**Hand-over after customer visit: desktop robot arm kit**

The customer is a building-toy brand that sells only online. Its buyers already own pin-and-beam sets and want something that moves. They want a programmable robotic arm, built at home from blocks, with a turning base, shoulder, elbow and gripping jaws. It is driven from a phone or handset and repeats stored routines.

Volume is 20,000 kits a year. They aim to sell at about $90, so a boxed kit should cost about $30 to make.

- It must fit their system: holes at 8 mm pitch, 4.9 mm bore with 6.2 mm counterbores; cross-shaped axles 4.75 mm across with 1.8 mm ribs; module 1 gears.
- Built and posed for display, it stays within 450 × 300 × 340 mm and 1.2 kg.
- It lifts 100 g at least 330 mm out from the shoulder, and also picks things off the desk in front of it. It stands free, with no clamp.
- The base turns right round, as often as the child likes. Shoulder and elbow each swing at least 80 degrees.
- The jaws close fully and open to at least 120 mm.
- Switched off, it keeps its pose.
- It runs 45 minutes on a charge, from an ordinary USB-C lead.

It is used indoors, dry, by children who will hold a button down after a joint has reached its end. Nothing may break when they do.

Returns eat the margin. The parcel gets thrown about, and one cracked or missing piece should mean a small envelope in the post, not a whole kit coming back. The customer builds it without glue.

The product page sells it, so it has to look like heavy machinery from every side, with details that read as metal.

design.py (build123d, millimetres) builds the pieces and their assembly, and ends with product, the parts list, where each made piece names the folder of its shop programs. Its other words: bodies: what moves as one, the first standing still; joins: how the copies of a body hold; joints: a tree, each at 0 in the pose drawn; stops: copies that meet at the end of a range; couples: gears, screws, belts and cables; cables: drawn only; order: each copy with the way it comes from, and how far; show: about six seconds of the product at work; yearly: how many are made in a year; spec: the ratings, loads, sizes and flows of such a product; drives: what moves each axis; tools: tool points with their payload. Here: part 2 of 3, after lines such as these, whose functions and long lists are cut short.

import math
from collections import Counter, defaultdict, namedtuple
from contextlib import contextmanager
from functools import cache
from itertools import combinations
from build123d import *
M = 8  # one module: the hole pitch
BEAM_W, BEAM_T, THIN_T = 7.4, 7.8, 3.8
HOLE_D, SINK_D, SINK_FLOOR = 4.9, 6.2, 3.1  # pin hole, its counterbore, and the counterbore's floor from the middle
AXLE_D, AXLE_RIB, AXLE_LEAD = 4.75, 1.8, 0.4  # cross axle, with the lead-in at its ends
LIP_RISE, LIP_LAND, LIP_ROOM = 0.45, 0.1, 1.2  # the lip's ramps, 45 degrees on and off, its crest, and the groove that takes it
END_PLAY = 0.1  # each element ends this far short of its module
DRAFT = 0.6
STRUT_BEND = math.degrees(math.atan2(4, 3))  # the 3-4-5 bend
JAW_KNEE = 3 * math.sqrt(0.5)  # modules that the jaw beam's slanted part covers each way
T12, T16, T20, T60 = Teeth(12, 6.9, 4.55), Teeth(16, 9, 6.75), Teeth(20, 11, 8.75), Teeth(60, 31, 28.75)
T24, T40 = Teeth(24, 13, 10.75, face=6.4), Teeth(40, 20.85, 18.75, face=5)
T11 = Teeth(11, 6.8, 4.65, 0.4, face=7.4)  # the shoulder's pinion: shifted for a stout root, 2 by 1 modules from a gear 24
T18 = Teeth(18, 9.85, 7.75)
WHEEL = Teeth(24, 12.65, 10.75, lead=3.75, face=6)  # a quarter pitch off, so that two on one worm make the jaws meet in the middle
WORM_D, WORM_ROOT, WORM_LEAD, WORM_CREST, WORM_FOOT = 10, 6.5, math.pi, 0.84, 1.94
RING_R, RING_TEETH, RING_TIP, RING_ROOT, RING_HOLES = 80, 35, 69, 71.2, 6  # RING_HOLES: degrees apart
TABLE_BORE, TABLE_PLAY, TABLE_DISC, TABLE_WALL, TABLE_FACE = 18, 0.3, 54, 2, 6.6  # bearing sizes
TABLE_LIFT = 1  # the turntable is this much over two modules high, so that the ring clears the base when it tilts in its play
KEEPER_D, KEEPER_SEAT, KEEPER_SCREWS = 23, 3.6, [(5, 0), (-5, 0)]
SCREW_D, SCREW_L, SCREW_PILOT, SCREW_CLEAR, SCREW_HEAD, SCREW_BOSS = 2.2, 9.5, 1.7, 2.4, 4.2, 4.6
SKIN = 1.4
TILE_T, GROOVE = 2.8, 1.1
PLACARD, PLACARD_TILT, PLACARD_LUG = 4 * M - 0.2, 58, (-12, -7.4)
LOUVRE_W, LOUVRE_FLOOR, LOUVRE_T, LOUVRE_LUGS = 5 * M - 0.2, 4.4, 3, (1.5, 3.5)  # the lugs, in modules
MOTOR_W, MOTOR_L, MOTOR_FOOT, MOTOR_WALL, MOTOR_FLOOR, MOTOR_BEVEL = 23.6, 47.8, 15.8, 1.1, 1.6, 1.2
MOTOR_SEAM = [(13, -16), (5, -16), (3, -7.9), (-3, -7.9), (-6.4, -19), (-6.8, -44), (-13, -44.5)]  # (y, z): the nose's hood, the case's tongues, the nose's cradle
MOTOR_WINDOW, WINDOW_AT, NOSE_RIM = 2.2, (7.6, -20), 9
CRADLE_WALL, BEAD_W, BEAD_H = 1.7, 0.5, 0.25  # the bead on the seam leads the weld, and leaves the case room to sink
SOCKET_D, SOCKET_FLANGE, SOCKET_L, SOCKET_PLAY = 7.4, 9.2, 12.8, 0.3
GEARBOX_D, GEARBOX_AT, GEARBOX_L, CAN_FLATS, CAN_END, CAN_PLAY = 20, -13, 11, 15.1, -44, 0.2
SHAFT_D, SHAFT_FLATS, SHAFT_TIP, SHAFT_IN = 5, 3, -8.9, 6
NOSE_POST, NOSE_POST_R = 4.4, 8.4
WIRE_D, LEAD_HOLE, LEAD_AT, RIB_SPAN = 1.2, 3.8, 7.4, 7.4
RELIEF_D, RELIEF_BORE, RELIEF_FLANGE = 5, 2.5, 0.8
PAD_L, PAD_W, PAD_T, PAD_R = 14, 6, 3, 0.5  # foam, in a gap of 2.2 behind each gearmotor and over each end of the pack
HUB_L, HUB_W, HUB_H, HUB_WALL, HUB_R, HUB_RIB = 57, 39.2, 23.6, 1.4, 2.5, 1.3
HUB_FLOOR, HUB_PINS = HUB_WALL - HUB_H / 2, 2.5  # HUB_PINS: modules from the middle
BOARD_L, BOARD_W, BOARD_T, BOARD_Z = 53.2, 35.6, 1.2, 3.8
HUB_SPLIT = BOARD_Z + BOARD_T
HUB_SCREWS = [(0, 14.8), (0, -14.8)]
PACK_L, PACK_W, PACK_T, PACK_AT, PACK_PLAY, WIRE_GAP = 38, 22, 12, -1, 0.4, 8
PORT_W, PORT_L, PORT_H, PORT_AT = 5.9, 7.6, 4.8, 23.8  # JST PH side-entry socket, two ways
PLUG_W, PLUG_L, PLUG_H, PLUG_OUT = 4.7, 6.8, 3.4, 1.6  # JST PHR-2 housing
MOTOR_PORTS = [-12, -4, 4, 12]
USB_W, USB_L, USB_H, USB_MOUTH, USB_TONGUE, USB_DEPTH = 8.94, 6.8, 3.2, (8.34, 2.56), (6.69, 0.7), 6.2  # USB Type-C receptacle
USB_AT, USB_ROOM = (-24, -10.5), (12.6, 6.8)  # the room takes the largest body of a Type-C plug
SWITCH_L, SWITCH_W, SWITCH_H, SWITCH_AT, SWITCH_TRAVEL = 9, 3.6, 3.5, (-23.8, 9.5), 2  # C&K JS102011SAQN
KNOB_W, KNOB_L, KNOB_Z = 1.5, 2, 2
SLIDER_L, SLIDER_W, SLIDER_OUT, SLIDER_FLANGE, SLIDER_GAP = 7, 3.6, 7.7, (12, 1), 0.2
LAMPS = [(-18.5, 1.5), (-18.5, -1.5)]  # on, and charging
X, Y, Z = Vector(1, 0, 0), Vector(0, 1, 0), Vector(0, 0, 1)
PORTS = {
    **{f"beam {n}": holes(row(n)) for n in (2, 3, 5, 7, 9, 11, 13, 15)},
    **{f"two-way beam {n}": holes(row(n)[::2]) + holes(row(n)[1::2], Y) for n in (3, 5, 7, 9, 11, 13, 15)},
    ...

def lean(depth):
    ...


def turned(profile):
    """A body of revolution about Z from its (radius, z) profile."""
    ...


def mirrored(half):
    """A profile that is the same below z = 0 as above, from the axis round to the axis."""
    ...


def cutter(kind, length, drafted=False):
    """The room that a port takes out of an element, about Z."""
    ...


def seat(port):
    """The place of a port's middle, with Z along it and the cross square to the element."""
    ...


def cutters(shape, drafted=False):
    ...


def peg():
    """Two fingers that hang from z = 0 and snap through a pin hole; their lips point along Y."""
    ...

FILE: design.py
def make_placard_tile():
    """Half of the placard; the cross hole in its lug is turned so that it holds the tilt."""
    y, z = PLACARD_LUG
    with BuildPart() as part:
        Box(PLACARD, PLACARD, TILE_T, align=(Align.CENTER, Align.CENTER, Align.MAX))
        with BuildSketch(Plane.YZ):
            with Locations(PLACARD_LUG):
                Circle(BEAM_W / 2)
            Polygon((y - BEAM_W / 2, z), (y + BEAM_W / 2, z), (y + BEAM_W / 2 + 0.1, -TILE_T), (y - BEAM_W / 2 - 0.1, -TILE_T), align=None)
        extrude(amount=BEAM_T / 2, both=True)
        add(seat(PORTS["placard tile"][0]) * Rot(0, 0, -PLACARD_TILT) * cutter("cross", 1), mode=Mode.SUBTRACT)
    return part.part


# ================================================================ the block motor: its face at z = 0, its body below
def motor_section(wall=0):
    """Round, on a flat foot; the lead leaves opposite the foot."""
    with BuildSketch() as outline:
        Circle(MOTOR_W / 2 - wall)
        Rectangle(MOTOR_FOOT - 2 * wall, MOTOR_W / 2 - wall + 0.1, align=(Align.CENTER, Align.MAX))
    return outline.sketch


def motor_outside():
    """From the nose's back to the rear end."""
    with BuildPart() as body:
        extrude(Pos(0, 0, END_PLAY - M) * motor_section(), amount=MOTOR_L - M + END_PLAY, dir=-Z, taper=DRAFT)
    return body.part


def before_seam(more=0):
    """All that lies on the nose's side of the seam, or less than more beyond it."""
    with BuildPart() as room:
        with BuildSketch(Plane.YZ):
            Polygon(*reversed(MOTOR_SEAM), (MOTOR_SEAM[0][0], 0), (MOTOR_SEAM[-1][0], 0), align=None)
            if more:
                offset(amount=more, kind=Kind.INTERSECTION)
        extrude(amount=MOTOR_W, both=True)
    return room.part


def lip_windows():
    """Slots through hood and cradle, into which the lips of the two pins beside them spring."""
    with BuildPart() as room:
        with Locations((0, 0, -M / 2 - SINK_FLOOR - LIP_ROOM / 2)):
            with GridLocations(0, MOTOR_W + 2 * (M - SINK_FLOOR), 1, 2):
                Box(SINK_D, MOTOR_W, LIP_ROOM)
    return room.part


def make_motor_nose():
    back = Pos(0, 0, END_PLAY - M)
    with BuildPart() as part:
        add(motor_outside())  # hood and cradle, which centre the gearbox
        extrude(back * motor_section(CRADLE_WALL), amount=MOTOR_L, dir=-Z, taper=-DRAFT, mode=Mode.SUBTRACT)
        add(before_seam(), mode=Mode.INTERSECT)
        extrude(back * motor_section(), amount=BEAM_T, taper=DRAFT)
        with BuildSketch():  # the face steps down at its rim
            Circle(MOTOR_W)
            Circle(NOSE_RIM, mode=Mode.SUBTRACT)
        extrude(amount=SINK_FLOOR - M / 2, mode=Mode.SUBTRACT)
        with BuildSketch(Plane.XY.offset(END_PLAY - M)):  # four posts stop the gearbox
            with PolarLocations(NOSE_POST_R, 4, start_angle=45):
                Circle(NOSE_POST / 2)
        extrude(amount=-GEARBOX_AT - M + END_PLAY, dir=-Z, taper=DRAFT)
        with BuildSketch():  # cored from the face
            with PolarLocations(NOSE_POST_R, 4, start_angle=45):
                Circle(NOSE_POST / 2 - 0.6)
        extrude(amount=M - SKIN, dir=-Z, taper=DRAFT, mode=Mode.SUBTRACT)
        bore = (SOCKET_D + SOCKET_PLAY) / 2
        add(Pos(0, 0, -M / 2) * turned(mirrored([(bore, 0), (bore + lean(M / 2), M / 2)])), mode=Mode.SUBTRACT)
        add(cutters("motor nose", drafted=True), mode=Mode.SUBTRACT)
        add(lip_windows(), mode=Mode.SUBTRACT)
    return part.part


def make_motor_case():
    mouth, floor = Pos(0, 0, END_PLAY - M), MOTOR_FLOOR - MOTOR_L
    with BuildPart() as part:
        add(motor_outside())
        chamfer(part.faces().sort_by(Axis.Z)[0].edges(), MOTOR_BEVEL)
        extrude(mouth * motor_section(MOTOR_WALL), amount=END_PLAY - M - floor, dir=-Z, taper=DRAFT, mode=Mode.SUBTRACT)
        add(before_seam(), mode=Mode.SUBTRACT)
        with BuildPart(mode=Mode.PRIVATE) as beside_bead:
            add(before_seam(BEAD_H))
            extrude(mouth * motor_section(MOTOR_WALL - BEAD_W), amount=MOTOR_L, dir=-Z, taper=DRAFT, mode=Mode.SUBTRACT)
        add(beside_bead.part, mode=Mode.SUBTRACT)
        inner, wall = (CAN_FLATS + CAN_PLAY) / 2, MOTOR_W / 2 - MOTOR_WALL - 0.4
        with BuildSketch(Plane.XY.offset(floor)):  # four ribs take the torque at the can's flats
            with GridLocations(inner + wall, RIB_SPAN, 2, 2):
                Rectangle(wall - inner, MOTOR_WALL + 0.2)
        extrude(amount=CAN_END + M - floor, taper=DRAFT)
        with Locations((0, *WINDOW_AT)):
            Box(MOTOR_W, MOTOR_WINDOW, MOTOR_WINDOW, mode=Mode.SUBTRACT)
        with Locations((0, LEAD_AT, floor)):
            Cylinder(LEAD_HOLE / 2, 4, mode=Mode.SUBTRACT)
    return part.part


def make_foam_pad():
    """Self-adhesive; drawn at its free thickness."""
    with BuildPart() as part:
        with BuildSketch():
            RectangleRounded(PAD_L, PAD_W, PAD_R)
        extrude(amount=PAD_T)
    return part.part


def make_lead_relief():
    """Comes moulded onto the lead; its groove sits in the floor of the motor's case."""
    r, neck, bore = RELIEF_D / 2, LEAD_HOLE / 2, RELIEF_BORE / 2
    outside, inside = -MOTOR_L, MOTOR_FLOOR - MOTOR_L
    return turned([(bore, outside - RELIEF_FLANGE), (neck, outside - RELIEF_FLANGE), (r, outside), (neck, outside), (neck, inside), (r, inside),
                   (r, inside + RELIEF_FLANGE), (bore, inside + RELIEF_FLANGE)])


def shaft_section(play):
    with BuildSketch() as section:
        Circle(SHAFT_D / 2 + play)
        Rectangle(SHAFT_FLATS + 2 * play, M, mode=Mode.INTERSECT)
    return section.sketch


def make_motor_socket():
    """Takes the kit's cross axle in front, and the two flats of the gearmotor's shaft in its thick hub behind."""
    r, flange, shoulder = SOCKET_D / 2, SOCKET_FLANGE / 2, -M - END_PLAY
    with BuildPart() as part:
        add(turned([(0, -END_PLAY), (r - 0.3, -END_PLAY), (r, -AXLE_LEAD), (r, shoulder), (flange, shoulder), (flange, -SOCKET_L), (0, -SOCKET_L)]))
        add(cutters("motor socket"), mode=Mode.SUBTRACT)
        extrude(Pos(0, 0, SHAFT_TIP) * shaft_section(-0.02), amount=M, dir=-Z, mode=Mode.SUBTRACT)
    return part.part


def make_gearmotor():
    with BuildPart() as part:
        with BuildSketch(Plane.XY.offset(GEARBOX_AT)):
            Circle(GEARBOX_D / 2)
        extrude(amount=-GEARBOX_L)
        with BuildSketch(Plane.XY.offset(GEARBOX_AT - GEARBOX_L)):
            Circle(GEARBOX_D / 2 - 0.1)
            Rectangle(CAN_FLATS, GEARBOX_D, mode=Mode.INTERSECT)
        extrude(amount=CAN_END - GEARBOX_AT + GEARBOX_L)
        with Locations((0, 0, GEARBOX_AT)):
            Hole(SHAFT_D / 2 + 0.02, SHAFT_IN)
    return part.part


def make_gearmotor_shaft():
    with BuildPart() as part:
        extrude(Pos(0, 0, SHAFT_TIP) * shaft_section(0), amount=SHAFT_TIP - GEARBOX_AT, dir=-Z)
        with BuildSketch(Plane.XY.offset(GEARBOX_AT)):
            Circle(SHAFT_D / 2)
        extrude(amount=0.05 - SHAFT_IN)
    return part.part


# ================================================================ the hub: X along it, the lid at +Z
def hub_outline(z, wall=0):
    with BuildSketch(Plane.XY.offset(z)) as outline:
        RectangleRounded(HUB_L - 2 * wall, HUB_W - 2 * wall, HUB_R - wall)
    return outline.sketch


def usb_notch(more=0):
    """Room for the charging plug's body, through the walls of tray and lid."""
    with BuildPart() as room:
        with Locations((-HUB_L / 2, USB_AT[1], HUB_SPLIT + USB_H / 2)):
            Box(3 * HUB_WALL, USB_ROOM[0] + more, USB_ROOM[1] + more)
    return room.part


def make_hub_tray():
    """The pack lies in a pocket whose walls reach the board, and so part it from the sockets' pins."""
    boss, end, side = BEAM_W / 2 - M, PACK_L / 2 + PACK_PLAY + HUB_RIB / 2, PACK_W / 2 + PACK_PLAY
    with BuildPart() as part:
        extrude(hub_outline(HUB_SPLIT), amount=HUB_SPLIT + HUB_H / 2, dir=-Z, taper=DRAFT)
        extrude(hub_outline(HUB_SPLIT, HUB_WALL), amount=HUB_SPLIT - HUB_FLOOR, dir=-Z, taper=DRAFT, mode=Mode.SUBTRACT)
        for port in PORTS["hub tray"]:
            x, s = port.at.X * M, port.axis.Y
            with BuildSketch(Plane.XY.offset(HUB_FLOOR)):  # a block for each pin
                with Locations((x, s * (2 * M - SINK_FLOOR))):
                    Rectangle(BEAM_W, BEAM_W - HUB_RIB, align=(Align.CENTER, Align.MIN if s > 0 else Align.MAX))
            extrude(amount=boss - HUB_FLOOR, taper=DRAFT)
            with Locations((x, s * (2 * M - SINK_FLOOR - 0.7), HUB_FLOOR)):  # room for its lip
                Box(HOLE_D - 1, 1.2, 0.9, mode=Mode.SUBTRACT)
        with BuildSketch(Plane.XY.offset(HUB_FLOOR)):
            with Locations((PACK_AT + end, 0), (PACK_AT - end, 0)):
                Rectangle(HUB_RIB, PACK_W)
            with Locations((PACK_AT - end, 0)):
                Rectangle(2 * HUB_RIB, WIRE_GAP, mode=Mode.SUBTRACT)
            wall = (HUB_W - HUB_WALL) / 2 - 0.2
            with GridLocations(PACK_L / 2, side + wall, 2, 2):
                Rectangle(HUB_RIB, wall - side)
            for x, y in HUB_SCREWS:
                with Locations((x, y)):
                    Circle(SCREW_BOSS / 2)
                with Locations((x, y + math.copysign(SCREW_BOSS / 2, y))):
                    Rectangle(HUB_RIB, 2 * HUB_RIB)
        extrude(amount=BOARD_Z - HUB_FLOOR, taper=DRAFT)
        with BuildSketch(Plane.XY.offset(BOARD_Z)):
            with Locations(*HUB_SCREWS):
                Circle(SCREW_PILOT / 2)
        extrude(amount=-M, mode=Mode.SUBTRACT)
        add(usb_notch(), mode=Mode.SUBTRACT)
        add(cutters("hub tray"), mode=Mode.SUBTRACT)
    return part.part


def hub_notches(more=0):
    """For the four motor sockets, the charging plug and the slider."""
    with BuildSketch(Plane.XY.offset(HUB_SPLIT)) as notches:
        with Locations(*[(HUB_L / 2, y) for y in MOTOR_PORTS]):
            Rectangle(4 * HUB_WALL, PORT_W + 0.6 + more)
        with Locations((-HUB_L / 2, USB_AT[1])):
            Rectangle(4 * HUB_WALL, USB_ROOM[0] + more)
        with Locations((-HUB_L / 2, SWITCH_AT[1])):
            Rectangle(4 * HUB_WALL, SLIDER_L + SWITCH_TRAVEL + 0.6 + more)
    return notches.sketch


def make_hub_lid():
    top, boss = HUB_H / 2, SCREW_HEAD / 2 + 0.2
    with BuildPart() as part:
        extrude(hub_outline(HUB_SPLIT), amount=top - HUB_SPLIT, taper=DRAFT)
        extrude(hub_outline(HUB_SPLIT, HUB_WALL), amount=top - HUB_SPLIT - HUB_WALL, taper=DRAFT, mode=Mode.SUBTRACT)
        with BuildSketch(Plane.XY.offset(HUB_SPLIT)):  # ties the wells to the walls
            with GridLocations(0, HUB_W - 3 * HUB_WALL, 1, 2):
                Rectangle(HOLE_D, 2 * HUB_WALL - 0.6)
        extrude(amount=top - HUB_SPLIT - HUB_WALL / 2, taper=-DRAFT)
        with Locations(*[(x, y, HUB_SPLIT) for x, y in HUB_SCREWS]):  # wells whose floors clamp the board
            add(turned([(0, 0), (boss + 1, 0), (boss + 1 + lean(M), top - HUB_SPLIT), (0, top - HUB_SPLIT)]))
            add(turned([(0, 0), (SCREW_CLEAR / 2, 0), (SCREW_CLEAR / 2, 1), (boss, 1), (boss + lean(M), M), (0, M)]), mode=Mode.SUBTRACT)
        extrude(hub_notches(), amount=PORT_H + 0.3, taper=DRAFT, mode=Mode.SUBTRACT)
        add([Pos(p.at.X * M, 0, top) * Rot(180, 0, 0) * peg() for p in PORTS["hub lid"]])
        with Locations(*[(x, y, top) for x, y in LAMPS]):
            Cylinder(1, 3 * HUB_WALL, mode=Mode.SUBTRACT)
    return part.part


def make_slider():
    """The power switch's cap: X is the way it slides, Z outward. Its flange keeps it behind the lid's wall."""
    long, thick = SLIDER_FLANGE
    with BuildPart() as part:
        Box(long, SLIDER_W, thick, align=(Align.CENTER, Align.CENTER, Align.MIN))
        with BuildSketch():
            RectangleRounded(SLIDER_L, SLIDER_W, 1)
        extrude(amount=SLIDER_OUT, taper=DRAFT)
        with Locations((0, 0, SLIDER_OUT)):
            with GridLocations(SLIDER_L / 4, 0, 3, 1):
                Box(0.6, M, 0.6, rotation=(0, 45, 0), mode=Mode.SUBTRACT)
        Box(KNOB_W - 0.04, KNOB_W - 0.04, KNOB_L - SLIDER_GAP, align=(Align.CENTER, Align.CENTER, Align.MIN), mode=Mode.SUBTRACT)
    return part.part


def make_switch():
    """Its knob stands out toward +X, in a slot whose ends are the stops."""
    with BuildPart() as part:
        Box(SWITCH_W, SWITCH_L, SWITCH_H, align=(Align.CENTER, Align.CENTER, Align.MIN))
        with Locations((0, 0, KNOB_Z)):
            Box(SWITCH_W, KNOB_W + SWITCH_TRAVEL, KNOB_W + 0.06, align=(Align.MIN, Align.CENTER, Align.CENTER), mode=Mode.SUBTRACT)
            Box(1.06, SWITCH_L - 1, KNOB_W + 0.86, mode=Mode.SUBTRACT)
    return part.part


def make_switch_knob():
    with BuildPart() as part:
        Box(1, KNOB_W + SWITCH_TRAVEL, KNOB_W + 0.8)
        Box(SWITCH_W / 2 + KNOB_L, KNOB_W, KNOB_W, align=(Align.MIN, Align.CENTER, Align.CENTER))
    return part.part


def make_charge_socket():
    """Opens toward +X."""
    with BuildPart() as part:
        with BuildSketch(Plane.YZ):
            with Locations((0, USB_H / 2)):
                RectangleRounded(USB_W, USB_H, 1.3)
        extrude(amount=USB_L / 2, both=True)
        with BuildSketch(Plane.YZ.offset(USB_L / 2)):
            with Locations((0, USB_H / 2)):
                SlotOverall(*USB_MOUTH)
                Rectangle(*USB_TONGUE, mode=Mode.SUBTRACT)
        extrude(amount=-USB_DEPTH, mode=Mode.SUBTRACT)
    return part.part


def make_hub_board():
    with BuildPart() as part:
        with BuildSketch():
            RectangleRounded(BOARD_L, BOARD_W, 1)
            with Locations(*HUB_SCREWS):
                Circle(SCREW_CLEAR / 2, mode=Mode.SUBTRACT)
        extrude(amount=BOARD_T)
    return part.part


def make_battery_pack():
    with BuildPart() as part:
        Box(PACK_L, PACK_W, PACK_T, align=(Align.CENTER, Align.CENTER, Align.MIN))
        fillet(part.edges().filter_by(Axis.X), 1.5)
    return part.part


def make_lead_socket():
    """Opens toward +X; the groove in its roof takes the plug's key."""
    with BuildPart() as part:
        Box(PORT_L, PORT_W, PORT_H, align=(Align.CENTER, Align.CENTER, Align.MIN))
        with Locations((PORT_L / 2, 0, PORT_H / 2)):
            Box(PLUG_L - PLUG_OUT, PLUG_W - 0.04, PLUG_H - 0.04, align=(Align.MAX, Align.CENTER, Align.CENTER), mode=Mode.SUBTRACT)
            Box(PLUG_L - PLUG_OUT, 1.2, PORT_H, align=(Align.MAX, Align.CENTER, Align.MIN), mode=Mode.SUBTRACT)
    return part.part


def make_lead_plug():
    with BuildPart() as part:
        with Locations((PORT_L / 2 + PLUG_OUT, 0, PORT_H / 2)):
            Box(PLUG_L, PLUG_W, PLUG_H, align=(Align.MAX, Align.CENTER, Align.CENTER))
            Box(PLUG_L, 1, PORT_H / 2, align=(Align.MAX, Align.CENTER, Align.MIN))
    return part.part


def make_screw():
    return turned([(0, -SCREW_L), (0.2, -SCREW_L), (SCREW_D / 2, 1.76 - SCREW_L), (SCREW_D / 2, 0), (SCREW_HEAD / 2, 0), (SCREW_HEAD / 2, 1.06), (1.4, 1.8), (0, 1.8)])


# ================================================================ the links, in modules; each has x across it and -y forward
LEAN = 90 - STRUT_BEND  # the column leans back
SHOULDER_ANGLE, FOREARM_DIP, JAW_ANGLE = 35.5, 18.5, 31
SHOULDER_RANGE, ELBOW_BEND = (-64.4, 31.5), (-1.4, 92.3)  # from stop to stop; the bend counts from straight
FLOOR, DECK_LEVEL = 0.5, 4.5  # the layers of the base grid and of the platform
COLUMN_FOOT, COLUMN_L, UPPER_ARM_L, JAW_PIVOT = (0, -3, DECK_LEVEL), 20, 23, (2, -15, 0)
GRIP = 24  # from the elbow to the middle of the jaws
RIM_X, RIM_FRONT, RIM_REAR, RAIL_Z, PLACARD_POSTS = 16, -12, 13, 2.5, (-15, -11)
SIDES = (1, -1)

BASE = Pos(0, 0, -END_PLAY)
PLATFORM = BASE * Pos(0, 0, TABLE_LIFT)
COLUMN = PLATFORM * Pos(Vector(COLUMN_FOOT) * M) * Rot(-LEAN, 0, 0)
UPPER_ARM = COLUMN * Pos(0, 0, COLUMN_L * M) * Rot(LEAN - SHOULDER_ANGLE, 0, 0)
FOREARM = UPPER_ARM * Pos(0, -UPPER_ARM_L * M, 0) * Rot(SHOULDER_ANGLE + FOREARM_DIP, 0, 0)

FINISH = {"Black": "black plastic", "Grey": "#b4b6b8 plastic", "Dark": "#38393b plastic", "White": "white plastic", "Blue": "#1c7fd6 plastic", "Red": "#c8201e plastic", "Silver": "#d6d3c8 paint"}
Element = namedtuple("Element", "name shape body place")


class Kit:
    """The building instructions: which element goes where, on which body, and from which side it comes."""

    def __init__(self):
        self.elements, self.count, self.steps = [], Counter(), [[]]
        self.link, self.body, self.way = BASE, "base", [Z * 3]
        self.joints, self.stops, self.couples, self.drives, self.joins, self.tails = [], [], [], [], [], {}

    def point(self, at):
        return (self.link * Pos(Vector(at) * M)).position

    def direction(self, way):
        return self.point(Vector(way) / M) - self.link.position

    def come(self, *moves):
        """What follows comes in by these moves, given from its place outward; a single direction means three modules."""
        self.way = [Vector(m) * (3 if len(moves) == 1 and Vector(m).length < 1.01 else 1) for m in moves]

    def step(self, names):
        moves = [self.direction(m) * M for m in self.way]
        how = {"path": [listed(m) for m in moves]} if len(moves) > 1 else {"from": listed(moves[0].normalized(), 5), "travel": round(moves[0].length)}
        self.steps[-1].append({"put": names, **(how if self.steps[-1] else {})})

    def put(self, piece, at, axis=Z, along=None, body=None, step=True):
        """One element with its Z along axis and its X along along."""
        colour, _, rest = piece.partition(" ")
        self.count[piece] += 1
        along = Vector(along) if along is not None else Y if abs(Vector(axis).X) > 0.5 else X
        place = self.link * Plane(Vector(at) * M, x_dir=along, z_dir=axis).location
        self.elements.append(Element(f"{piece}-{self.count[piece]}", rest if colour in FINISH else piece.lower(), body or self.body, place))
        if step:
            self.step([self.elements[-1].name])
        return self.elements[-1].name

    @contextmanager
    def group(self, name, *moves, link=None, body=None):
        """A sub-assembly that is built aside and then comes in by the moves."""
        self.count[name] += 1
        name, before = f"{name} {self.count[name]}", (self.link, self.body, self.way)
        self.link, self.body = link or self.link, body or self.body
        self.steps.append([])
        yield
        steps = self.steps.pop()
        self.steps[-1].append({"group": name, "steps": steps})
        self.link, self.body = before[:2]
        self.come(*moves)
        self.step(["@" + name])
        if not any("put" in s for s in self.steps[-1][:-1]):
            self.steps[-1][-1] = {"put": ["@" + name]}
        self.way = before[2]

    def beam(self, colour, a, b, axis, kind="beam"):
        """From end hole to end hole; axis is that of the end holes."""
        run = Vector(b) - Vector(a)
        return self.put(f"{colour} {kind} {round(run.length) + 1}", a, axis, run)

    def angle(self, colour, corner, long, short):
        return self.put(f"{colour} angle beam", corner, long.cross(short), long)

    def axle(self, colour, a, b, along=None):
        """From end to end; it is pushed in from the end b."""
        run, before = Vector(b) - Vector(a), self.way
        self.come(run.normalized() * (run.length + 0.5))
        name = self.put(f"{colour} axle {round(run.length)}", (Vector(a) + Vector(b)) / 2, run, along)
        self.way = before
        return name

    def pins(self, piece, holes_at, toward, short_end_first=True):
        """Pins that stand out of the holes toward one side. A long pin may go in with its two-module end first."""
        before, axis = self.way, toward if short_end_first else -toward
        self.come(toward * (1.2 if short_end_first else 2.2))
        self.step([self.put(piece, Vector(at) + toward / 2, axis, step=False) for at in holes_at])
        self.way = before

    def hinge(self, name, on, at, axis, moves=None, **more):
        self.joints.append({"name": name, "type": "hinge", "on": on, "moves": moves or name, "at": listed(self.point(at)), "axis": listed(self.direction(axis), 6), **more})

    def ends(self, *pairs):
        """The copies that meet at each end of the last hinge's range."""
        joint = self.joints[-1]
        self.stops += [{"joint": joint["name"], "at": at, "between": pair} for at, pair in zip(joint["range"], pairs)]

    def couple(self, follows, drive, ratio, follower, driver):
        self.couples.append({"follows": follows, "drive": drive, "ratio": ratio, "between": [follower, driver]})

    def lead(self, link, body, *stations):
        """Points of a lead, each with its direction."""
        self.link = link
        return [(body, self.point(at), self.direction(Vector(way).normalized())) for at, way in stations]


def listed(vector, digits=3):
    return [round(v, digits) + 0.0 for v in vector]


def turn(vector, about, degrees):
    return Vector(vector).rotate(Axis((0, 0, 0), about), degrees)


def angle_about(axis, a, b):
    return math.degrees(math.atan2(a.cross(b).dot(axis), a.dot(b)))


def meshed(axis, centre, teeth, tooth, other_centre, other_teeth):
    """Where a tooth of the other gear points, when one of the first points along tooth."""
    line = Vector(other_centre) - Vector(centre)
    line = (line - axis * line.dot(axis)).normalized()
    return turn(-line, axis, (180 - angle_about(axis, line, tooth) * teeth.count) / other_teeth.count)


def threaded(axis, centre, cross, worm_centre, worm_axis):
    """Where the worm's cross points so that its thread clears the wheel's teeth, and its turns for one of the wheel."""
    line = (Vector(worm_centre) - Vector(centre)).normalized()
    sense = round(axis.cross(line).dot(worm_axis))
    return turn(-line, worm_axis, 180 - sense * WHEEL.count * (angle_about(axis, line, cross) + WHEEL.lead)), -sense * WHEEL.count


kit = Kit()
put, come, pins, group = kit.put, kit.come, kit.pins, kit.group
TWO_WAY, THIN = "two-way beam", "thin beam"
PIN, LONG_PIN, AXLE_PIN = "Black pin", "Blue long pin", "Blue axle pin"

# One motor with two gearboxes: rpm, then N m in work (0.6 A) and where the hub cuts it off (0.7 A; the jaws 0.85 A)
Gearmotor = namedtuple("Gearmotor", "name nose rpm rated cut_off")
FAST, SLOW = Gearmotor("Gearmotor", "Grey", 300, 0.04, 0.05), Gearmotor("Slow gearmotor", "Dark", 150, 0.075, 0.094)
GRIPPING = FAST._replace(cut_off=0.065)
# All runs dry, at a friction of 0.2: nylon worms on acetal wheels, acetal axles and thrust bushes on ABS.
WORM_SHARE, SPUR_SHARE = 0.24, 0.88  # what a worm passes with its thrust face, and a pair of spur gears with its bearings


def motor(joint, kind, shaft, face, axis, lead_side, cross, ratio, spur_stages, *moves):
    """A block motor whose socket and shaft belong to the body shaft."""
    along = lead_side.cross(axis)
    with group("motor", *moves):
        nose = put(f"{kind.nose} motor nose", face, axis, along)
        come(-axis * 7)
        socket = put("Grey motor socket", face, axis, cross, body=shaft)
        unit = [put(kind.name, face, axis, along, step=False), put(f"{kind.name} shaft", face, axis, cross, body=shaft, step=False)]
        kit.step(unit)
        with group("motor case", -axis * 7):
            case = put("White motor case", face, axis, along)
            come(axis * 6)
            relief = put("Lead relief", Vector(face) + lead_side * LEAD_AT / M, axis, along)
            pad = put("Black foam pad", Vector(face) + axis * (MOTOR_FLOOR - MOTOR_L) / M, axis, along)
    kit.tails[joint] = [(Vector(face) + (lead_side * LEAD_AT + axis * z) / M, -axis) for z in (CAN_END, -MOTOR_L - 1)]
    # The case is welded ultrasonically; its pad takes up the gearmotor's length and holds it against the nose's posts
    kit.joins += [[case, nose, "weld"], [socket, unit[1], "press"], [relief, case, "snap"], [pad, case, "glue"]]
    gain = ratio * WORM_SHARE * SPUR_SHARE**spur_stages
    kit.drives.append({"joint": joint, "by": unit, "rated": round(kind.rated * gain, 2), "peak": round(kind.cut_off * gain, 2), "speed": round(kind.rpm * 6 / ratio)})


# ---------------------------------------------------------------- base
TABLE = Vector(0, 0, 3.5)
WORM_SHIFT = 0.5  # the worms of base and shoulder stand off their wheels' middles, against a bearing


def build_grid():
    """Turntable, pedestal and the flat grid of frames."""
    with group("turntable", Z):
        put("Grey turntable ring", TABLE)
        put("Black turntable top", TABLE, body="column")
        come(-Z)
        journal_end = TABLE - Z * (BEAM_T + TABLE_PLAY) / 2 / M
        put("Black turntable keeper", journal_end, body="column")
        for x, y in KEEPER_SCREWS:
            put("Screw", journal_end + Vector(x, y, -KEEPER_SEAT) / M, -Z, body="column")
    for s in SIDES:
        with group("pedestal side", X * s):
            kit.beam("Black", (3 * s, -5, FLOOR), (3 * s, 5, FLOOR), X)
            come(Z)
            for z in (1.5, 2.5):
                kit.beam("Black", (3 * s, -3, z), (3 * s, 3, z), X)
            pins("Blue pin", [(3 * s, y, 2.5) for y in (-3, -2, -1, 1, 2, 3)] + [(3 * s, y, 1.5) for y in (-3, -2, 2, 3)], -X * s)
            pins(PIN, [(3 * s, y, FLOOR) for y in (-3, -1, 3)], -X * s)
            come(-X * s)
            for y in (-3, -2):
                kit.beam("Black", (2 * s, y, FLOOR), (2 * s, y, 2.5), X)
            kit.beam("Black", (2 * s, 2, 1.5), (2 * s, 2, 2.5), X)
            kit.angle("Black", (2 * s, 3, FLOOR), -Y, Z)  # keeps the posts upright
        pins(PIN, [(3 * s, y, FLOOR) for y in (-4, 0, 4)], X * s)
        come(X * s)
        put("Black frame 7x11", (7 * s, 0, FLOOR), Z, Y)
    for e in SIDES:
        pins(PIN, [(x, 5 * e, FLOOR) for x in (-9, -5, 5, 9)], Y * e)
        with group("frame row", Y * e):
            put("Black frame 5x7", (0, 8 * e, FLOOR))
            for s in SIDES:
                pins(PIN, [(3 * s, y * e, FLOOR) for y in (7, 9)], X * s)
                come(X * s)
                put("Black frame 5x7", (7 * s, 8 * e, FLOOR))
    for s in SIDES:
        for e in SIDES:
            pins(PIN, [(10 * s, y * e, FLOOR) for y in (7, 9)], X * s)
            with group("corner frame", X * s):
                put("Black frame 5x7", (13 * s, 7 * e, FLOOR), Z, Y)
                come(Y * e)
                if e > 0:
                    pins(PIN, [(13 * s, 10, FLOOR)], Y)
                    kit.beam("Black", (12 * s, 11, FLOOR), (14 * s, 11, FLOOR), Y)
                last = RIM_REAR - 2 if e > 0 else RIM_FRONT + 2
                pins("Black long pin", [(x * s, last, FLOOR) for x in (12, 14)], Y * e)
                kit.beam("Black", (11 * s, last + e, FLOOR), (15 * s, last + e, FLOOR), Y)

def build_rim():
    for s in SIDES:
        x = RIM_X * s
        pins(PIN, [(x - s, y * e, FLOOR) for y in ((5, 7, 9) if s > 0 else (9,)) for e in SIDES], X * s)
        for e in SIDES:
            with group("rim side", X * s):
                put("Grey line connector" if s > 0 else "Grey end connector", (x, 9 * e, FLOOR), X, Y * e)
                kit.axle("Black", (x, 9.5 * e, FLOOR), (x, RIM_REAR - 0.5 if e > 0 else RIM_FRONT + 0.5, FLOOR))
                if e > 0:
                    come(Y)
                    put("White bush", (x, 11, FLOOR), Y)
                if s > 0:
                    come(-Y * e)
                    put("Grey stub eye", (x, 7 * e, FLOOR), X, Y * e)
    with group("rail posts", X):
        put("Grey corner connector", (RIM_X, -5, FLOOR), X, Y)
        kit.axle("Grey", (RIM_X, -4.5, FLOOR), (RIM_X, 4.5, FLOOR))
        come(Y)
        put("Grey corner connector", (RIM_X, 5, FLOOR), -X, -Y)
    for y, inward, colour in ((RIM_FRONT, Y, "Black"), (RIM_REAR, -Y, "Grey")):
        with group("rim", -inward):
            kit.axle("Black", (-2.5, y, FLOOR), (2.5, y, FLOOR))
            for s in SIDES:
                come(X * s)
                put("Grey cross block", Vector(0.5 * s, y, FLOOR) + inward, Z, -inward)
                put("Grey half bush", (1.25 * s, y, FLOOR), X)
                put("Grey joiner 2", (2.5 * s, y, FLOOR), X)
                kit.axle("Black", (2.5 * s, y, FLOOR), (7.5 * s, y, FLOOR))
                come(X * s * 5)
                for x in (3.75, 4.75, 5.75):
                    kit.beam(colour, (x * s, y, FLOOR), Vector(x * s, y, FLOOR) + inward, X, THIN)
                    put("Grey half bush", ((x + 0.5) * s, y, FLOOR), X)
                for x in (7.5, 9.5):
                    put("Grey joiner 2", (x * s, y, FLOOR), X)
                    kit.axle("Black", (x * s, y, FLOOR), ((x + 2) * s, y, FLOOR))
                put("Grey line connector", (12 * s, y, FLOOR), Y)
                put("Grey axle eye", (14 * s, y, FLOOR), Y)
                put("Grey corner connector", (RIM_X * s, y, FLOOR), (-X * s).cross(inward), -X * s)


def elbow(colour, corner, toward):
    """A pipe elbow that rises to the corner and turns toward one side."""
    return put(f"{colour} pipe elbow", corner, toward.cross(-Z), toward)


def build_fittings():
    come(Z)
    for y in (-5.5, 6.5):
        put("Dark deck plate", (13, y, 1), Z, Y)
    pins(AXLE_PIN, [(RIM_X, y, FLOOR) for y in (RIM_FRONT, RIM_REAR)], Z)
    with group("guard rail", Z):
        kit.axle("Grey", (RIM_X, -1.5, RAIL_Z), (RIM_X, 1.5, RAIL_Z))
        for e, end in ((-1, RIM_FRONT), (1, RIM_REAR)):
            come(Y * e)
            put("Black joiner 3", (RIM_X, 2 * e, RAIL_Z), Y)
            kit.axle("Grey", (RIM_X, 2.5 * e, RAIL_Z), (RIM_X, end - 0.5 * e, RAIL_Z))
            come(Y * e * 9)
            put("Black stub eye", (RIM_X, 5 * e, RAIL_Z), Y, -Z)
            elbow("Black", (RIM_X, end, RAIL_Z), -Y * e)
    pins(AXLE_PIN, [(-15, y, FLOOR) for y in (-4, 4, 6, 10)] + [(-11, y, FLOOR) for y in (6, 10)], Z)
    with group("ribbed pipe", Z):
        elbow("Black", (-15, -4, RAIL_Z), Y)
        kit.axle("Black", (-15, -3.5, RAIL_Z), (-15, 3.5, RAIL_Z))
        come(Y * 7)
        put("Silver ribbed pipe", (-15, 0, RAIL_Z), Y)
        elbow("Black", (-15, 4, RAIL_Z), -Y)
    with group("pipe arches", Z):
        put("Dark joiner 2", (-12.5, 8, RAIL_Z), X)
        for x, s, colour in ((-11, 1, "Silver"), (-15, -1, "Black")):
            with group("pipe arch", X * s):
                put("Black stub eye" if s > 0 else "Black long stub eye", (x, 8, RAIL_Z), Y, -X * s)
                kit.axle("Black", (x, 6.5, RAIL_Z), (x, 9.5, RAIL_Z))
                for e in SIDES:
                    come(Y * e)
                    elbow(colour, (x, 8 + 2 * e, RAIL_Z), -Y * e)
                if s < 0:
                    come(X)
                    put("Black gear 12", (-14, 8, RAIL_Z), X)
    pins(LONG_PIN, [(x, 4, FLOOR) for x in (-14, -12)], -Y)
    come(-Y)
    for y in (3, 2):
        kit.beam("Black", (-14, y, FLOOR), (-12, y, FLOOR), Y)
    pins(PIN, [(-15, y, FLOOR) for y in (-8, -6)], Z)
    come(Z)
    kit.beam("Black", (-15, -8, 1.5), (-15, -6, 1.5), Z)
    put("Grey grille tile", (-15, -7, 2), Z, Y)
    pins(PIN, [(-15, -7, FLOOR)], -X)
    come(-X)
    kit.beam("Black", (-RIM_X, -8, FLOOR), (-RIM_X, -7, FLOOR), X)
    put("Grey oval tile", (-RIM_X - 0.5, -8, FLOOR), -X, Y)
    for y in (-5, 5):
        pins("Red axle pin", [(-15, y, FLOOR)], -X)
        with group("valve block", -X):
            kit.axle("Red", (-14.5, y, 1.5), (-16.5, y, 1.5))
            for x in (-15.75, -16.25):
                kit.beam("Black", (x, y, FLOOR), (x, y, 1.5), X, THIN)
            come(X)
            put("Black bush", (-15, y, 1.5), X)
    pins(PIN, [(x, -10, FLOOR) for x in PLACARD_POSTS], Z)
    with group("placard", Z):
        face, up = turn(Z, X, PLACARD_TILT), turn(Y, X, PLACARD_TILT)
        kit.axle("Black", (PLACARD_POSTS[0] - 0.5, -11, 1.5), (PLACARD_POSTS[1] + 1.5, -11, 1.5))
        come(X * 6)
        for x in PLACARD_POSTS:
            put("Black cross block", (x, -10, 1.5), Z, -Y)
            put("White placard tile", Vector(x + 1, -11, 1.5) - (up * PLACARD_LUG[0] + face * PLACARD_LUG[1]) / M, face, X)


# ---------------------------------------------------------------- ring and platform, which turn on the base
def build_ring():
    r = RING_R / M
    with group("ring", Z * 5):
        for s in SIDES:
            with group("ring half", Y * s):
                put("Black ring quarter", (0, 0, 1.5), Z, X * s)
                come(-Z)
                put("Black ring quarter", (0, 0, 1.5), Z, Y * s)
                kit.axle("Red", (0, r * s, 1), (0, r * s, 3))
        for x in (r, -r):
            kit.axle("Red", (x, 0, 1), (x, 0, 3))
        come(Z)
        for y in (-r, r):
            put("Black half bush", (0, y, 2.25))
            put("Silver bevel 20", (0, y, 2.75))
        put("Silver bevel 12", (r, 0, 2.25))
        put("Silver bevel 12", (r, 0, 2.75), -Z)
        with group("ring ornament", Z):
            put("Black long stub eye", (-r, 0, 2.5))
            come(X)
            put("Black bush", (1 - r, 0, 2.5), X)
            put("Silver bevel 12", (1.75 - r, 0, 2.5), -X)
            put("Silver bevel 12", (2.25 - r, 0, 2.5), X)
        pins("Blue pin", [(7 * s, 7 * e, 1.5) for s in SIDES for e in SIDES], Z)
        come(Z)
        for y in (-7, 7):
            kit.beam("Black", (-7, y, 2.5), (7, y, 2.5), Z)
        pins(AXLE_PIN, [(x * s, y, 2.5) for x, y in ((3, -7), (5, 7)) for s in SIDES], Z)


def build_base_drive():
    """Motor, 24:24, worm and wheel 24:1, pinion 20 walking round the turntable's 60: 72 to 1."""
    z, high = DECK_LEVEL, DECK_LEVEL + 2
    pinion, worm, drive = Vector(0, 5, TABLE.Z), Vector(0, 7, high), Vector(0, 10, high)
    pinion_cross = meshed(Z, TABLE, T60, X, pinion, T20)
    worm_cross, worm_ratio = threaded(Z, (0, 5, high), pinion_cross, worm, X)
    worm_cross = turn(worm_cross, X, 360 * WORM_SHIFT * M / WORM_LEAD)
    drive_cross = meshed(X, worm, T24, worm_cross, drive, T24)
    with group("base drive", Z * 5):
        kit.beam("Black", (0, 0, z), (0, 6, z), X, TWO_WAY)
        pins(LONG_PIN, [(0, y, z) for y in (0, 2, 4, 6)], X, False)
        come(X)
        kit.beam("Black", (1, -2, z), (1, 6, z), X)
        come(-X)
        kit.beam("Black", (-1, -2, z), (-1, 2, z), X)
        put("Black step beam", (-1, 7, z), -X, -Y)  # two step beams bear the worm, pinned close to the wheel's bearings
        pins(PIN, [(0, y, z) for y in (1, 3)], Z)
        come(Z)
        kit.beam("Black", (0, 1, z + 1), (0, 5, z + 1), Z)
        with group("base worm shaft", X * 5, body="base worm"):
            kit.axle("Black", worm + X * 2.5, worm - X * 2.5, worm_cross)
            come(X * 3)
            base_worm = put("Dark worm", worm + X * WORM_SHIFT, X, worm_cross)
        with group("base pinion shaft", Z * 5, body="base pinion"):
            kit.axle("Black", pinion - Z / 2, pinion + Z * 3.5, pinion_cross)
            wheel = put("Black worm wheel", (0, 5, high), Z, pinion_cross)
        come(-Z)
        gear_20 = put("Black gear 20", pinion, Z, pinion_cross, body="base pinion")
        with group("motor tower", X * 4):
            kit.angle("Black", (1, 9, z), Z, -Y)
            pins("Black long pin", [(1, 9, high), (1, 9, high + 2)], -X)
            pins(PIN, [(1, 9, high + 1)], -X)
            come(-X)
            put("Black short angle beam", (0, 9, high), X, Y)
            kit.beam("Black", (0, 9, high + 2), (0, 11, high + 2), X)
            pins("Black long pin", [(0, 11, high + 2)], X, False)
            kit.beam("Black", (-1, 9, high + 2), (-1, 11, high + 2), X)
            pins(PIN, [(0, 11, high)], X)
            come(X)
            kit.beam("Black", (1, 11, high), (1, 11, high + 2), X)
            kit.axle("Black", (1.5, 8, z), (-1.5, 8, z))
            come(-X * 2)
            for x in (0.25, -0.25):
                kit.beam("Black", (x, 7, z), (x, 8, z), X, THIN)
            kit.beam("Black", (-1, 8, z), (-1, 9, z), X)
        for s in SIDES:
            pins(PIN, [(s, y, z) for y in (3, 5)], X * s)
            come(X * s)
            if s > 0:
                put("Black step beam", (2, 7, z), -X, -Y)
            else:
                kit.beam("Black", (-2, 2, z), (-2, 6, z), X)
            pins(LONG_PIN, [(s, 9, z)], X * s)
            kit.beam("Black", (2 * s, 8, z), (2 * s, 9, z), X)
            pins(LONG_PIN, [(2 * s, y, z) for y in (4, 6, 8)], X * s)
            put("Black tube", (3 * s, 4, z), X)
        pins(PIN, [(1, 11, high + 1)], X)
        come(X)
        kit.beam("Black", (2, 11, high), (2, 11, high + 1), X)  # takes the motor's torque to the tower
        pins(PIN, [(2, y, high) for y in (9, 11)], X)
        motor("base", FAST, "base motor", drive + X * 2.5, -X, Z, drive_cross, 72, 2, X)
        kit.body = "base motor"
        kit.axle("Black", drive + X * 3.5, drive - X * 2.5, drive_cross)
        come(-X)
        driver = put("Black gear 24", drive - X * 2, X, drive_cross)
        driven = put("Grey gear 24", worm - X * 2, X, worm_cross, body="base worm")
        kit.body = "column"
    kit.hinge("base", "base", TABLE, Z, "column", range=[-180, 180])
    kit.hinge("base pinion", "column", pinion, Z)
    kit.hinge("base worm", "column", worm, X)
    kit.hinge("base motor", "column", drive, X)
    kit.couple("base pinion", "base", T60.count / T20.count, gear_20, "Grey turntable ring-1")
    kit.couple("base worm", "base pinion", worm_ratio, base_worm, wheel)
    kit.couple("base motor", "base worm", -1, driver, driven)


def build_platform():
    z = DECK_LEVEL
    with group("platform nose", Z * 5):
        kit.beam("Grey", (0, -8, z), (0, -2, z), Z, TWO_WAY)
        pins("Black long pin", [(0, y, z) for y in (-5, -3)], X, False)
        for s in SIDES:
            come(X * s)
            kit.beam("Grey", (s, -7, z), (s, -3, z), X)
            pins(PIN, [(s, -4, z)], X * s)
            pins("Black long pin", [(s, -7, z)], X * s)
            kit.beam("Grey", (2 * s, -7, z), (2 * s, -3, z), X)
            put("Black end connector", (3 * s, -7, z), X, -Z)
    for s in SIDES:
        pins(LONG_PIN, [(2 * s, y, z) for y in (-5, -3, 0, 1)], X * s)
        pins(AXLE_PIN, [(2 * s, -6, z)], X * s)
        come(X * s)
        put("White strut", (3 * s, -3, z), X, Y)
        put("Grey strut", (3 * s, 2, z), X, Y)
        kit.beam("Black", (3 * s, 5, z), (3 * s, 9, z), X)
        kit.beam("Black", (4 * s, -5, z), (4 * s, 9, z), X)
        kit.axle("Blue", (0.5 * s, -1, z), (4.5 * s, -1, z))
        come(Z * 5)
        put("Black end connector", (5 * s, 7, z), X, -Z)
    kit.axle("Blue", (-5.5, 7, z), (5.5, 7, z))


# ---------------------------------------------------------------- column: z up its length, y toward its back
HUB = Vector(0, 0, 8.5)  # on the turning part, so that no lead crosses the base axis
LOUVRE_AT = Vector(0, 4, 12.5)


def panel(piece, at, outward, thick_side):
    return put(piece, at, outward, outward.cross(thick_side))


def end_cap(piece, socket_at, way, outward, thick_side):
    """A cap on the end of a curved panel, on a short axle in the panel's socket."""
    kit.axle("Blue" if "Silver" in piece else "Black", Vector(socket_at) - way / 2, Vector(socket_at) + way * 1.5)
    come(way * 1.5)
    put(piece, Vector(socket_at) + way, thick_side.cross(outward) * (1 if "edge" in piece else -1), outward)


def on_hub(x, y, z):
    return HUB + (Z * x - X * y - Y * z) / M


def build_hub():
    off = SWITCH_AT[1] - SWITCH_TRAVEL / 2
    knob_at, slider_at = on_hub(SWITCH_AT[0], off, HUB_SPLIT + KNOB_Z), on_hub(SWITCH_AT[0] - SWITCH_W / 2 - SLIDER_GAP, off, HUB_SPLIT + KNOB_Z)
    with group("hub", X * 8):
        put("Black hub tray", HUB, -Y, Z)
        come(-Y * 4)
        pack = put("Battery pack", on_hub(PACK_AT, 0, HUB_FLOOR), -Y, Z)
        # A pad on each end holds the pack down, and leaves its middle room to swell
        pads = [put("Black foam pad", on_hub(PACK_AT + e * (PACK_L / 2 - PAD_T - 1), 0, HUB_FLOOR + PACK_T), -Y, X) for e in SIDES]
        with group("hub board", -Y * 4):
            board = put("Hub board", on_hub(0, 0, BOARD_Z), -Y, Z)
            sockets = [put("Lead socket", on_hub(PORT_AT, y, HUB_SPLIT), -Y, Z) for y in MOTOR_PORTS]
            charge = put("Charge socket", on_hub(*USB_AT, HUB_SPLIT), -Y, -Z)
            switch = put("Switch", on_hub(*SWITCH_AT, HUB_SPLIT), -Y, -Z, step=False)
            knob = put("Switch knob", knob_at, -Y, -Z, body="switch", step=False)
            kit.step([switch, knob])
            come(-Z)
            slider = put("Dark slider", slider_at, -Z, X, body="switch")
        put("Black hub lid", HUB, -Y, Z)
        for x, y in HUB_SCREWS:
            put("Screw", on_hub(x, y, HUB_SPLIT + 1), -Y)
        come(Z * 1.5)
        plugs = [put("Lead plug", on_hub(PORT_AT, y, HUB_SPLIT), -Y, Z) for y in MOTOR_PORTS]
        for s in SIDES:
            pins(PIN, [(2 * s, 1, HUB.Z + e * HUB_PINS) for e in SIDES], X * s)
    kit.joins += [[pad, pack, "glue"] for pad in pads] + [[s, board, "solder"] for s in (*sockets, charge, switch)]
    kit.joins += [[slider, knob, "press"], *[[p, s, "press"] for p, s in zip(plugs, sockets)]]
    kit.joints.append({"name": "switch", "type": "slide", "on": "column", "moves": "switch", "at": listed(kit.point(knob_at)), "axis": listed(kit.direction(-X), 6),
                       "range": [0, SWITCH_TRAVEL], "holds_by": [knob, switch]})
    kit.stops += [{"joint": "switch", "at": end, "between": [knob, switch]} for end in (0, SWITCH_TRAVEL)]


def column_frame(s):
    """One side of the column: three rails, tied across on the outside."""
    x, out = 3 * s, X * s
    with group("column frame", out * 4):
        kit.beam("Black", (x, 1, 6), (x, 1, 18), X)
        pins("Black long pin", [(x, 1, z) for z in (10, 12, 16)], out)
        pins(PIN, [(x, 1, 18)], out)
        come(out)
        kit.angle("Black", (4 * s, 2, 10), -Z, -Y)
        for z in (12, 14, 16, 18):
            kit.beam("Black", (4 * s, 0, z), (4 * s, 2, z), X)
        pins(PIN, [(4 * s, 0, z) for z in (10, 12, 14, 18)] + [(4 * s, 2, z) for z in (8, 10, 14, 16, 18)], -out)
        come(-out)
        kit.beam("Black", (x, 2, 8), (x, 2, 18), X)
        kit.beam("Black", (x, 0, 6), (x, 0, COLUMN_L), X, TWO_WAY)
        pins("Blue pin", [(x, 0, z) for z in (7, 11, 13, 15, 17)], -Y)
        come(-Y)
        kit.beam("Grey", (x, -1, 13), (x, -1, 17), Y, TWO_WAY)
        pins(PIN, [(4 * s, 1, 14)], out)


def back_rail(s):
    out = X * s
    with group("column back rail", out):
        kit.beam("Grey", (2 * s, 4, 5), (2 * s, 4, 11), X)
        pins("Black long pin", [(2 * s, 4, 10)], out)
        pins(PIN, [(2 * s, 4, 11)], out)
        come(out)
        kit.beam("Black", (3 * s, 4, 9), (3 * s, 4, 17), X)


def build_column():
    """Slow motor, worm and wheel 24:1, two pinions 11, idlers 24, and the upper arm's gears 40: 87 to 1."""
    shoulder, idler, wheel_at, worm = Vector(0, 0, COLUMN_L), Vector(0, 0, 16), Vector(0, 1, 14), Vector(0, 3, 14)
    idler_cross = meshed(X, shoulder, T40, turn(Y, X, LEAN - SHOULDER_ANGLE), idler, T24)
    wheel_cross = meshed(X, idler, T24, idler_cross, wheel_at, T11)
    worm_cross, worm_ratio = threaded(X, wheel_at, wheel_cross, worm, Z)
    worm_cross = turn(worm_cross, Z, 360 * WORM_SHIFT * M / WORM_LEAD)
    column_frame(-1)
    with group("shoulder idler shaft", X * 4, body="shoulder idler"):
        kit.axle("Black", idler - X * 3.5, idler + X * 3.5, idler_cross)
        come(-X * 6)
        put("Black joiner 3", idler, X, idler_cross)
        left_idler = put("Black gear 24", idler - X * 2, X, idler_cross)
    with group("shoulder drive", X * 9):
        put("Grey H frame", worm - Z)
        pins(PIN, [(s, 3, 13) for s in SIDES], -Z)
        motor("shoulder", SLOW, "shoulder worm", worm - Z * 1.5, Z, X, worm_cross, WHEEL.count * T40.count / T11.count, 2, -Z)
        kit.body = "shoulder worm"
        kit.axle("Black", worm - Z * 2.5, worm + Z * 3.5, worm_cross)
        come(Z * 5)
        shoulder_worm = put("Dark worm", worm + Z * WORM_SHIFT, Z, worm_cross)
        put("Black bush", worm + Z * 2, Z, worm_cross)  # takes the thrust of the arm's weight
        kit.body = "column"
        put("Grey H frame", worm + Z * 3)
        with group("shoulder wheel shaft", -Y * 5, body="shoulder wheel"):
            kit.axle("Dark stiff", wheel_at - X * 3.5, wheel_at + X * 3.5, wheel_cross)
            come(X * 5)
            wheel = put("Black worm wheel", wheel_at, X, wheel_cross)
            for s in SIDES:
                come(X * s * 4)
                put("Black hanger beam", wheel_at + X * s + Y, X, Z, body="column")  # hangs the shaft from the worm's frame, close to the wheel
                pinion = put("Black gear 11", wheel_at + X * 2 * s, X, wheel_cross)
        for s in SIDES:
            pins("Black long pin", [(2 * s, 2, 17)], X * s, False)
            pins("Black long pin", [(2 * s, 4, z) for z in (13, 17)], X * s)
            pins(PIN, [(2 * s, 2, 13)], X * s)
    come(X)
    put("Black gear 24", idler + X * 2, X, idler_cross, body="shoulder idler")
    build_hub()
    column_frame(1)
    back_rail(-1)
    with group("louvre", X * 1.02, Y * 3):
        put("Grey louvre", LOUVRE_AT, Y, -X)
        for s in SIDES:
            pins(PIN, [LOUVRE_AT + X * 2 * s + Z * z for z in LOUVRE_LUGS], X * s)
    back_rail(1)
    kit.hinge("shoulder", "column", shoulder, X, "upper arm", range=list(SHOULDER_RANGE))
    kit.ends(["Black stop beam-1", "Grey H frame-2"], ["White beam 7-1", "White curved panel 11-1"])
    kit.hinge("shoulder idler", "column", idler, X)
    kit.hinge("shoulder wheel", "column", wheel_at, X)
    kit.hinge("shoulder worm", "column", worm, Z)
    kit.couple("shoulder idler", "shoulder", -T40.count / T24.count, left_idler, "Black gear 40-2")
    kit.couple("shoulder wheel", "shoulder idler", -T24.count / T11.count, pinion, left_idler)
    kit.couple("shoulder worm", "shoulder wheel", worm_ratio, shoulder_worm, wheel)


def fairing(socket_at, way, outward, thick_side):
    """A silver tip on the end of a curved panel."""
    for at in (Vector(socket_at), Vector(socket_at) + thick_side * 2 + outward):
        kit.axle("Black", at - way / 2, at + way * 1.5)
    come(way * 1.5)
    hand = "left" if outward.cross(thick_side).dot(way) > 0 else "right"
    panel(f"Silver {hand} fairing", Vector(socket_at) + way / 2, outward, thick_side)


def clad_column():
    for s in SIDES:
        out = X * s
        pins(PIN, [(3 * s, 0, z) for z in (2, 4, 6, 8)], out)
        pins("Black long pin", [(3 * s, 4, 6)], out, False)
        come(out)
        kit.beam("Dark", (4 * s, 0, 2), (4 * s, 0, 8), X, TWO_WAY)
        with group("column side", out):
            panel("White curved panel 11", (4 * s, -1, 13), out, Y)
            fairing((4 * s, -1, 8), -Z, out, Y)
        panel("White curved panel 7", (4 * s, 4, 8), out, -Y)
        with group("column back corner", out):
            panel("White curved panel 7", (4 * s, 4, 15), out, -Y)
            fairing((4 * s, 4, 18), Z, out, -Y)
        come(-Y)
        panel("White curved panel 7", (3 * s, -1, 9), -Y, -out)
    kit.beam("White", (0, -2, 7), (0, -2, 11), Y)
    put("White grille tile", (0, -2.5, 9), -Y, Z)


# ---------------------------------------------------------------- upper arm
def build_upper_arm():
    """Motor, worm and wheel 24:1, gears 16 on 16, two pinions 18 and the forearm's gears 40: 53 to 1."""
    elbow_at, pinion_at, wheel_at, worm = Vector(0, -UPPER_ARM_L, 0), Vector(0, -20, -2), Vector(0, -20, 0), Vector(0, -20, 2)
    pinion_cross = meshed(X, elbow_at, T40, turn(Y, X, SHOULDER_ANGLE + FOREARM_DIP), pinion_at, T18)
    wheel_cross = meshed(X, pinion_at, T16, pinion_cross, wheel_at, T16)
    worm_cross, worm_ratio = threaded(X, wheel_at, wheel_cross, worm, Y)
    with group("upper arm root", Y):
        kit.angle("Black", (0, -8, -2), Y, Z)
        pins(LONG_PIN, [(0, -8, 0), (0, -8, -2), (0, -4, -2)], X, False)
        for s in SIDES:
            come(X * s)
            put("Black stop beam", (s, 0, 0), X, Y)
            kit.beam("Black", (s, -2, -2), (s, -12, -2), X, TWO_WAY)
            pins(PIN, [(s, y, 0) for y in (1, -1)], X * s)
            put("Black gear 40", (2 * s, 0, 0), X, Y)
    with group("upper arm head", -Y):
        kit.angle("Black", (0, -14, -2), -Y, Z)
        pins(LONG_PIN, [(0, -14, 0), (0, -14, -2), (0, -18, -2)], X, False)
        for s in SIDES:
            come(X * s * 6)
            kit.beam("Black", (s, -14, 0), (s, -26, 0), X)  # runs on past the elbow, over the forearm's toe beam
            kit.beam("Black", (s, -14, -2), (s, -22, -2), X, TWO_WAY)
            if s > 0:
                with group("pinion hanger", -X):  # ties the pinions' bearings to the elbow's axle
                    put("Black short angle beam", elbow_at - Z * 2, -X, Z)
                    pins(LONG_PIN, [(0, -22, -2)], X, False)
                with group("elbow wheel shaft", -X * 6, body="elbow wheel"):
                    kit.axle("Grey", wheel_at - X * 5, wheel_at + X * 5, wheel_cross)
                    wheel = put("Black worm wheel", wheel_at, X, wheel_cross)
    kit.body = "elbow pinion"
    kit.axle("Black", pinion_at - X * 3.5, pinion_at + X * 3.5, pinion_cross)
    kit.body = "upper arm"
    for s in SIDES:
        out = X * s
        come(out * 4)
        upper = put("Black gear 16", wheel_at + out * 2, X, wheel_cross, body="elbow wheel")
        lower = put("Black gear 16", pinion_at + out * 2, X, pinion_cross, body="elbow pinion")
        pinion = put("Black gear 18", pinion_at + out * 3, X, pinion_cross, body="elbow pinion")
        pins(PIN, [(s, y, 0) for y in (-10, -13, -15, -17)], out)
        pins(LONG_PIN, [(s, -12, -2), (s, -16, -2)], out)
        pins("Black long pin", [(s, y, 0) for y in (-16, -18)], out)
        kit.beam("Black", (2 * s, -6, 0), (2 * s, -18, 0), X)
        kit.beam("Black", (2 * s, -10, -2), (2 * s, -18, -2), X, TWO_WAY)
        with group("panel rail", Z * 4):
            kit.beam("Black", (2 * s, -6, 1), (2 * s, -18, 1), X)
            pins(PIN, [(2 * s, y, 1) for y in (-8, -12, -16, -17)], -out)
            come(-out)
            kit.angle("Black", (s, -12, 1), Y, Z)
            kit.angle("Black", (s, -16, 1), -Y, Z)
    with group("elbow drive", Z * 4):
        put("Black frame 5x7", worm, Z, Y)
        kit.body = "elbow worm"
        come(Z)
        elbow_worm = put("Dark long worm", worm, Y, worm_cross)
        kit.axle("Black", (0, -13.5, 2), (0, -23.5, 2), worm_cross)
        come(Y)
        put("Grey joiner 2", (0, -13.5, 2), Y, worm_cross)
        kit.axle("Black", (0, -13.5, 2), (0, -2.5, 2), worm_cross)
        kit.body = "upper arm"
        come(Y * 9)
        put("Black frame 5x7", (0, -7, 2), Z, Y)
        pins(PIN, [(s, -4, 2) for s in SIDES], Y)
        motor("elbow", FAST, "elbow worm", (0, -3.5, 2), -Y, Z, worm_cross, WHEEL.count * T40.count / T18.count, 2, Y)
    for s in SIDES:
        out = X * s
        pins(PIN, [(2 * s, y, z) for y, z in ((-7, 0), (-9, 0), (-14, 0), (-7, 1), (-9, 1), (-18, 1), (-9, 2), (-18, 2), (-20, 2))], out)
        pins("Blue pin", [(2 * s, -7, 2)], out)
        come(out)
        for y in (-7, -9):
            kit.beam("Black", (3 * s, y, 0), (3 * s, y, 2), X)
        put("Black step beam", (3 * s, -18, 0), X, Y)
        pins("Grey long pin", [(s, y, 3) for y in (-12, -16)], out)
        kit.beam("Black", (2 * s, -12, 3), (2 * s, -16, 3), X)
        with group("upper arm side", out):
            for z, thick_side in ((-2, Z), (3, -Z)):
                with group("capped panel", -thick_side):
                    panel("White curved panel 7", (3 * s, -14, z), out, thick_side)
                    for e in SIDES:
                        end_cap("Silver edge cap", (3 * s, -14 + 3 * e, z), Y * e, out, thick_side)
            for e in SIDES:
                for z in (0, 1):
                    kit.axle("Black", (4 * s, -14 + 2.5 * e, z), (4 * s, -14 + 4.5 * e, z))
                come(Y * e * 1.5)
                for y in (3.75, 4.25):
                    kit.beam("Silver", (4 * s, -14 + y * e, 0), (4 * s, -14 + y * e, 1), Y, THIN)
    pins(PIN, [(2 * s, y, 2) for s in SIDES for y in (-8, -10, -17)], Z)
    come(Z)
    for y in (-8, -17):
        kit.beam("Black", (-2, y, 3), (2, y, 3), Z)
    with group("cover vent", Z):
        kit.beam("Grey", (-2, -10, 3), (2, -10, 3), Z, TWO_WAY)
        put("White grille tile", (0, -10, 3.5))
        pins(PIN, [(s, -10, 3) for s in SIDES], -Y)
        come(-Y)
        kit.beam("Grey", (-2, -11, 3), (2, -11, 3), Z, TWO_WAY)
    put("White top cover", (0, -15, 3.5), Z, -Y)
    for y in (-4, -6):  # these carry the white beams, which land on the column's panels at the end of the arm's fall
        kit.axle("Grey", (-5.5, y, 0), (5.5, y, 0))
    for s in SIDES:
        come(X * s * 4)
        put("Black gear 20", (2 * s, -4, 0), X)  # stands idle beside the gear 40, on the same link
        put("Black tube", (3 * s, -6, 0), X)
        for x in (2.75, 3.25):  # these key the gear's axle to the link
            kit.beam("Black", (x * s, -4, 0), (x * s, -5, 0), X, THIN)
        pins(AXLE_PIN, [(3 * s, -5, 0)], X * s, False)
        kit.beam("White", (4 * s, 0, 0), (4 * s, -6, 0), X)
        put("White bush", (5 * s, -4, 0), X)
        put("White bush", (5 * s, -6, 0), X)
    kit.hinge("elbow", "upper arm", elbow_at, X, "forearm", range=[bend - SHOULDER_ANGLE - FOREARM_DIP for bend in ELBOW_BEND])
    kit.ends(["Grey toe beam-1", "Black beam 13-3"], ["Grey toe beam-1", "Black two-way beam 9-1"])
    kit.hinge("elbow pinion", "upper arm", pinion_at, X)
    kit.hinge("elbow wheel", "upper arm", wheel_at, X)
    kit.hinge("elbow worm", "upper arm", worm, Y)
    kit.couple("elbow pinion", "elbow", -T40.count / T18.count, pinion, "Black gear 40-4")
    kit.couple("elbow wheel", "elbow pinion", -1, upper, lower)
    kit.couple("elbow worm", "elbow wheel", worm_ratio, elbow_worm, wheel)
    return wheel_cross


# ---------------------------------------------------------------- forearm and jaws
def build_jaw(s):
    """Five layers, stacked from below: root beams inside, finger beams outside, and the wheel and two thin beams in the middle."""
    root = turn(X * s, Z, -JAW_ANGLE * s)
    finger = turn(root, Z, -90 * s)
    pivot = Vector(JAW_PIVOT[0] * s, JAW_PIVOT[1], 0)
    tip = pivot + (root + finger) * (6 + JAW_KNEE)

    def layers(e):
        with group("jaw layers", Z * e * 4):
            put("Dark jaw beam", pivot + Z * e, root.cross(finger), root)
            pins(PIN, [tip - finger * 6 + Z * e, pivot + root * 5 + Z * e], Z * e)
            come(Z * e)
            put("Dark jaw beam", tip + Z * 2 * e, finger.cross(root), -finger)
            pins(PIN, [tip - finger + Z * 2 * e], -Z * e)
            come(-Z * e)
            kit.beam("Dark", tip + Z * e, tip - finger + Z * e, Z)

    layers(-1)
    for at, cross in ((pivot, root), (tip, finger), (tip - finger * 4, finger)):
        kit.axle("Black", at - Z * 2.5, at + Z * 2.5, cross)
    come(Z * 4)
    wheel = put("White worm wheel", pivot, Z, root)
    for z in (-0.25, 0.25):
        kit.beam("Dark", tip + Z * z, tip - finger * 4 + Z * z, Z, THIN)
    layers(1)
    return wheel


def cross_bearing(y):
    """The two lower layers across the head; the middle one bears the worm's axle."""
    kit.beam("Grey", (-1, y, 0), (1, y, 0), Z, TWO_WAY)
    pins("Black long pin", [(s, y, 0) for s in SIDES], Z, False)
    come(-Z)
    kit.beam("Grey", (-2, y, -1), (2, y, -1), Z)


def into_frame(name, s, e):
    """A group that drops into a frame's opening and is then pushed sideways onto its rail."""
    return group(name, -X * s * 1.02, Z * e * 3)


def head_frame(e):
    pins(PIN, [(2 * s, y, e) for s in SIDES for y in (-11, -13, -17)], Z * e)
    with group("head frame", Z * e):
        put("Grey frame 5x7", (0, -14, 2 * e), Z, Y)
        for s in SIDES:
            with into_frame("head insert", s, e):
                if e > 0:
                    put("Silver arch", (s, -12, 2), -X, -Y)
                    pins("Blue pin", [(s, -12, 2)], X * s)
                    pins(PIN, [(s, -16, 2)], X * s)
                else:
                    kit.beam("Grey", (s, -12, -2), (s, -16, -2), X, TWO_WAY)
                    pins("Blue pin", [(s, y, -2) for y in (-12, -14, -16)], X * s)


def build_belly():
    """Five beams side by side. The two toe beams meet the upper arm at both ends of the elbow's bend."""
    pins(PIN, [(2 * s, y, -1) for s in SIDES for y in (-5, -9)], -Z)
    with group("belly", -Z):
        kit.beam("Grey", (0, -4, -2), (0, -8, -2), X)
        pins("Black long pin", [(0, y, -2) for y in (-5, -7)], X, False)
        for s in SIDES:
            come(X * s)
            put("Grey toe beam", (s, -3, -2), -X, -Y)
            pins("Blue pin", [(s, y, -2) for y in (-4, -8)], X * s)
            kit.beam("Grey", (2 * s, -4, -2), (2 * s, -10, -2), X, TWO_WAY)
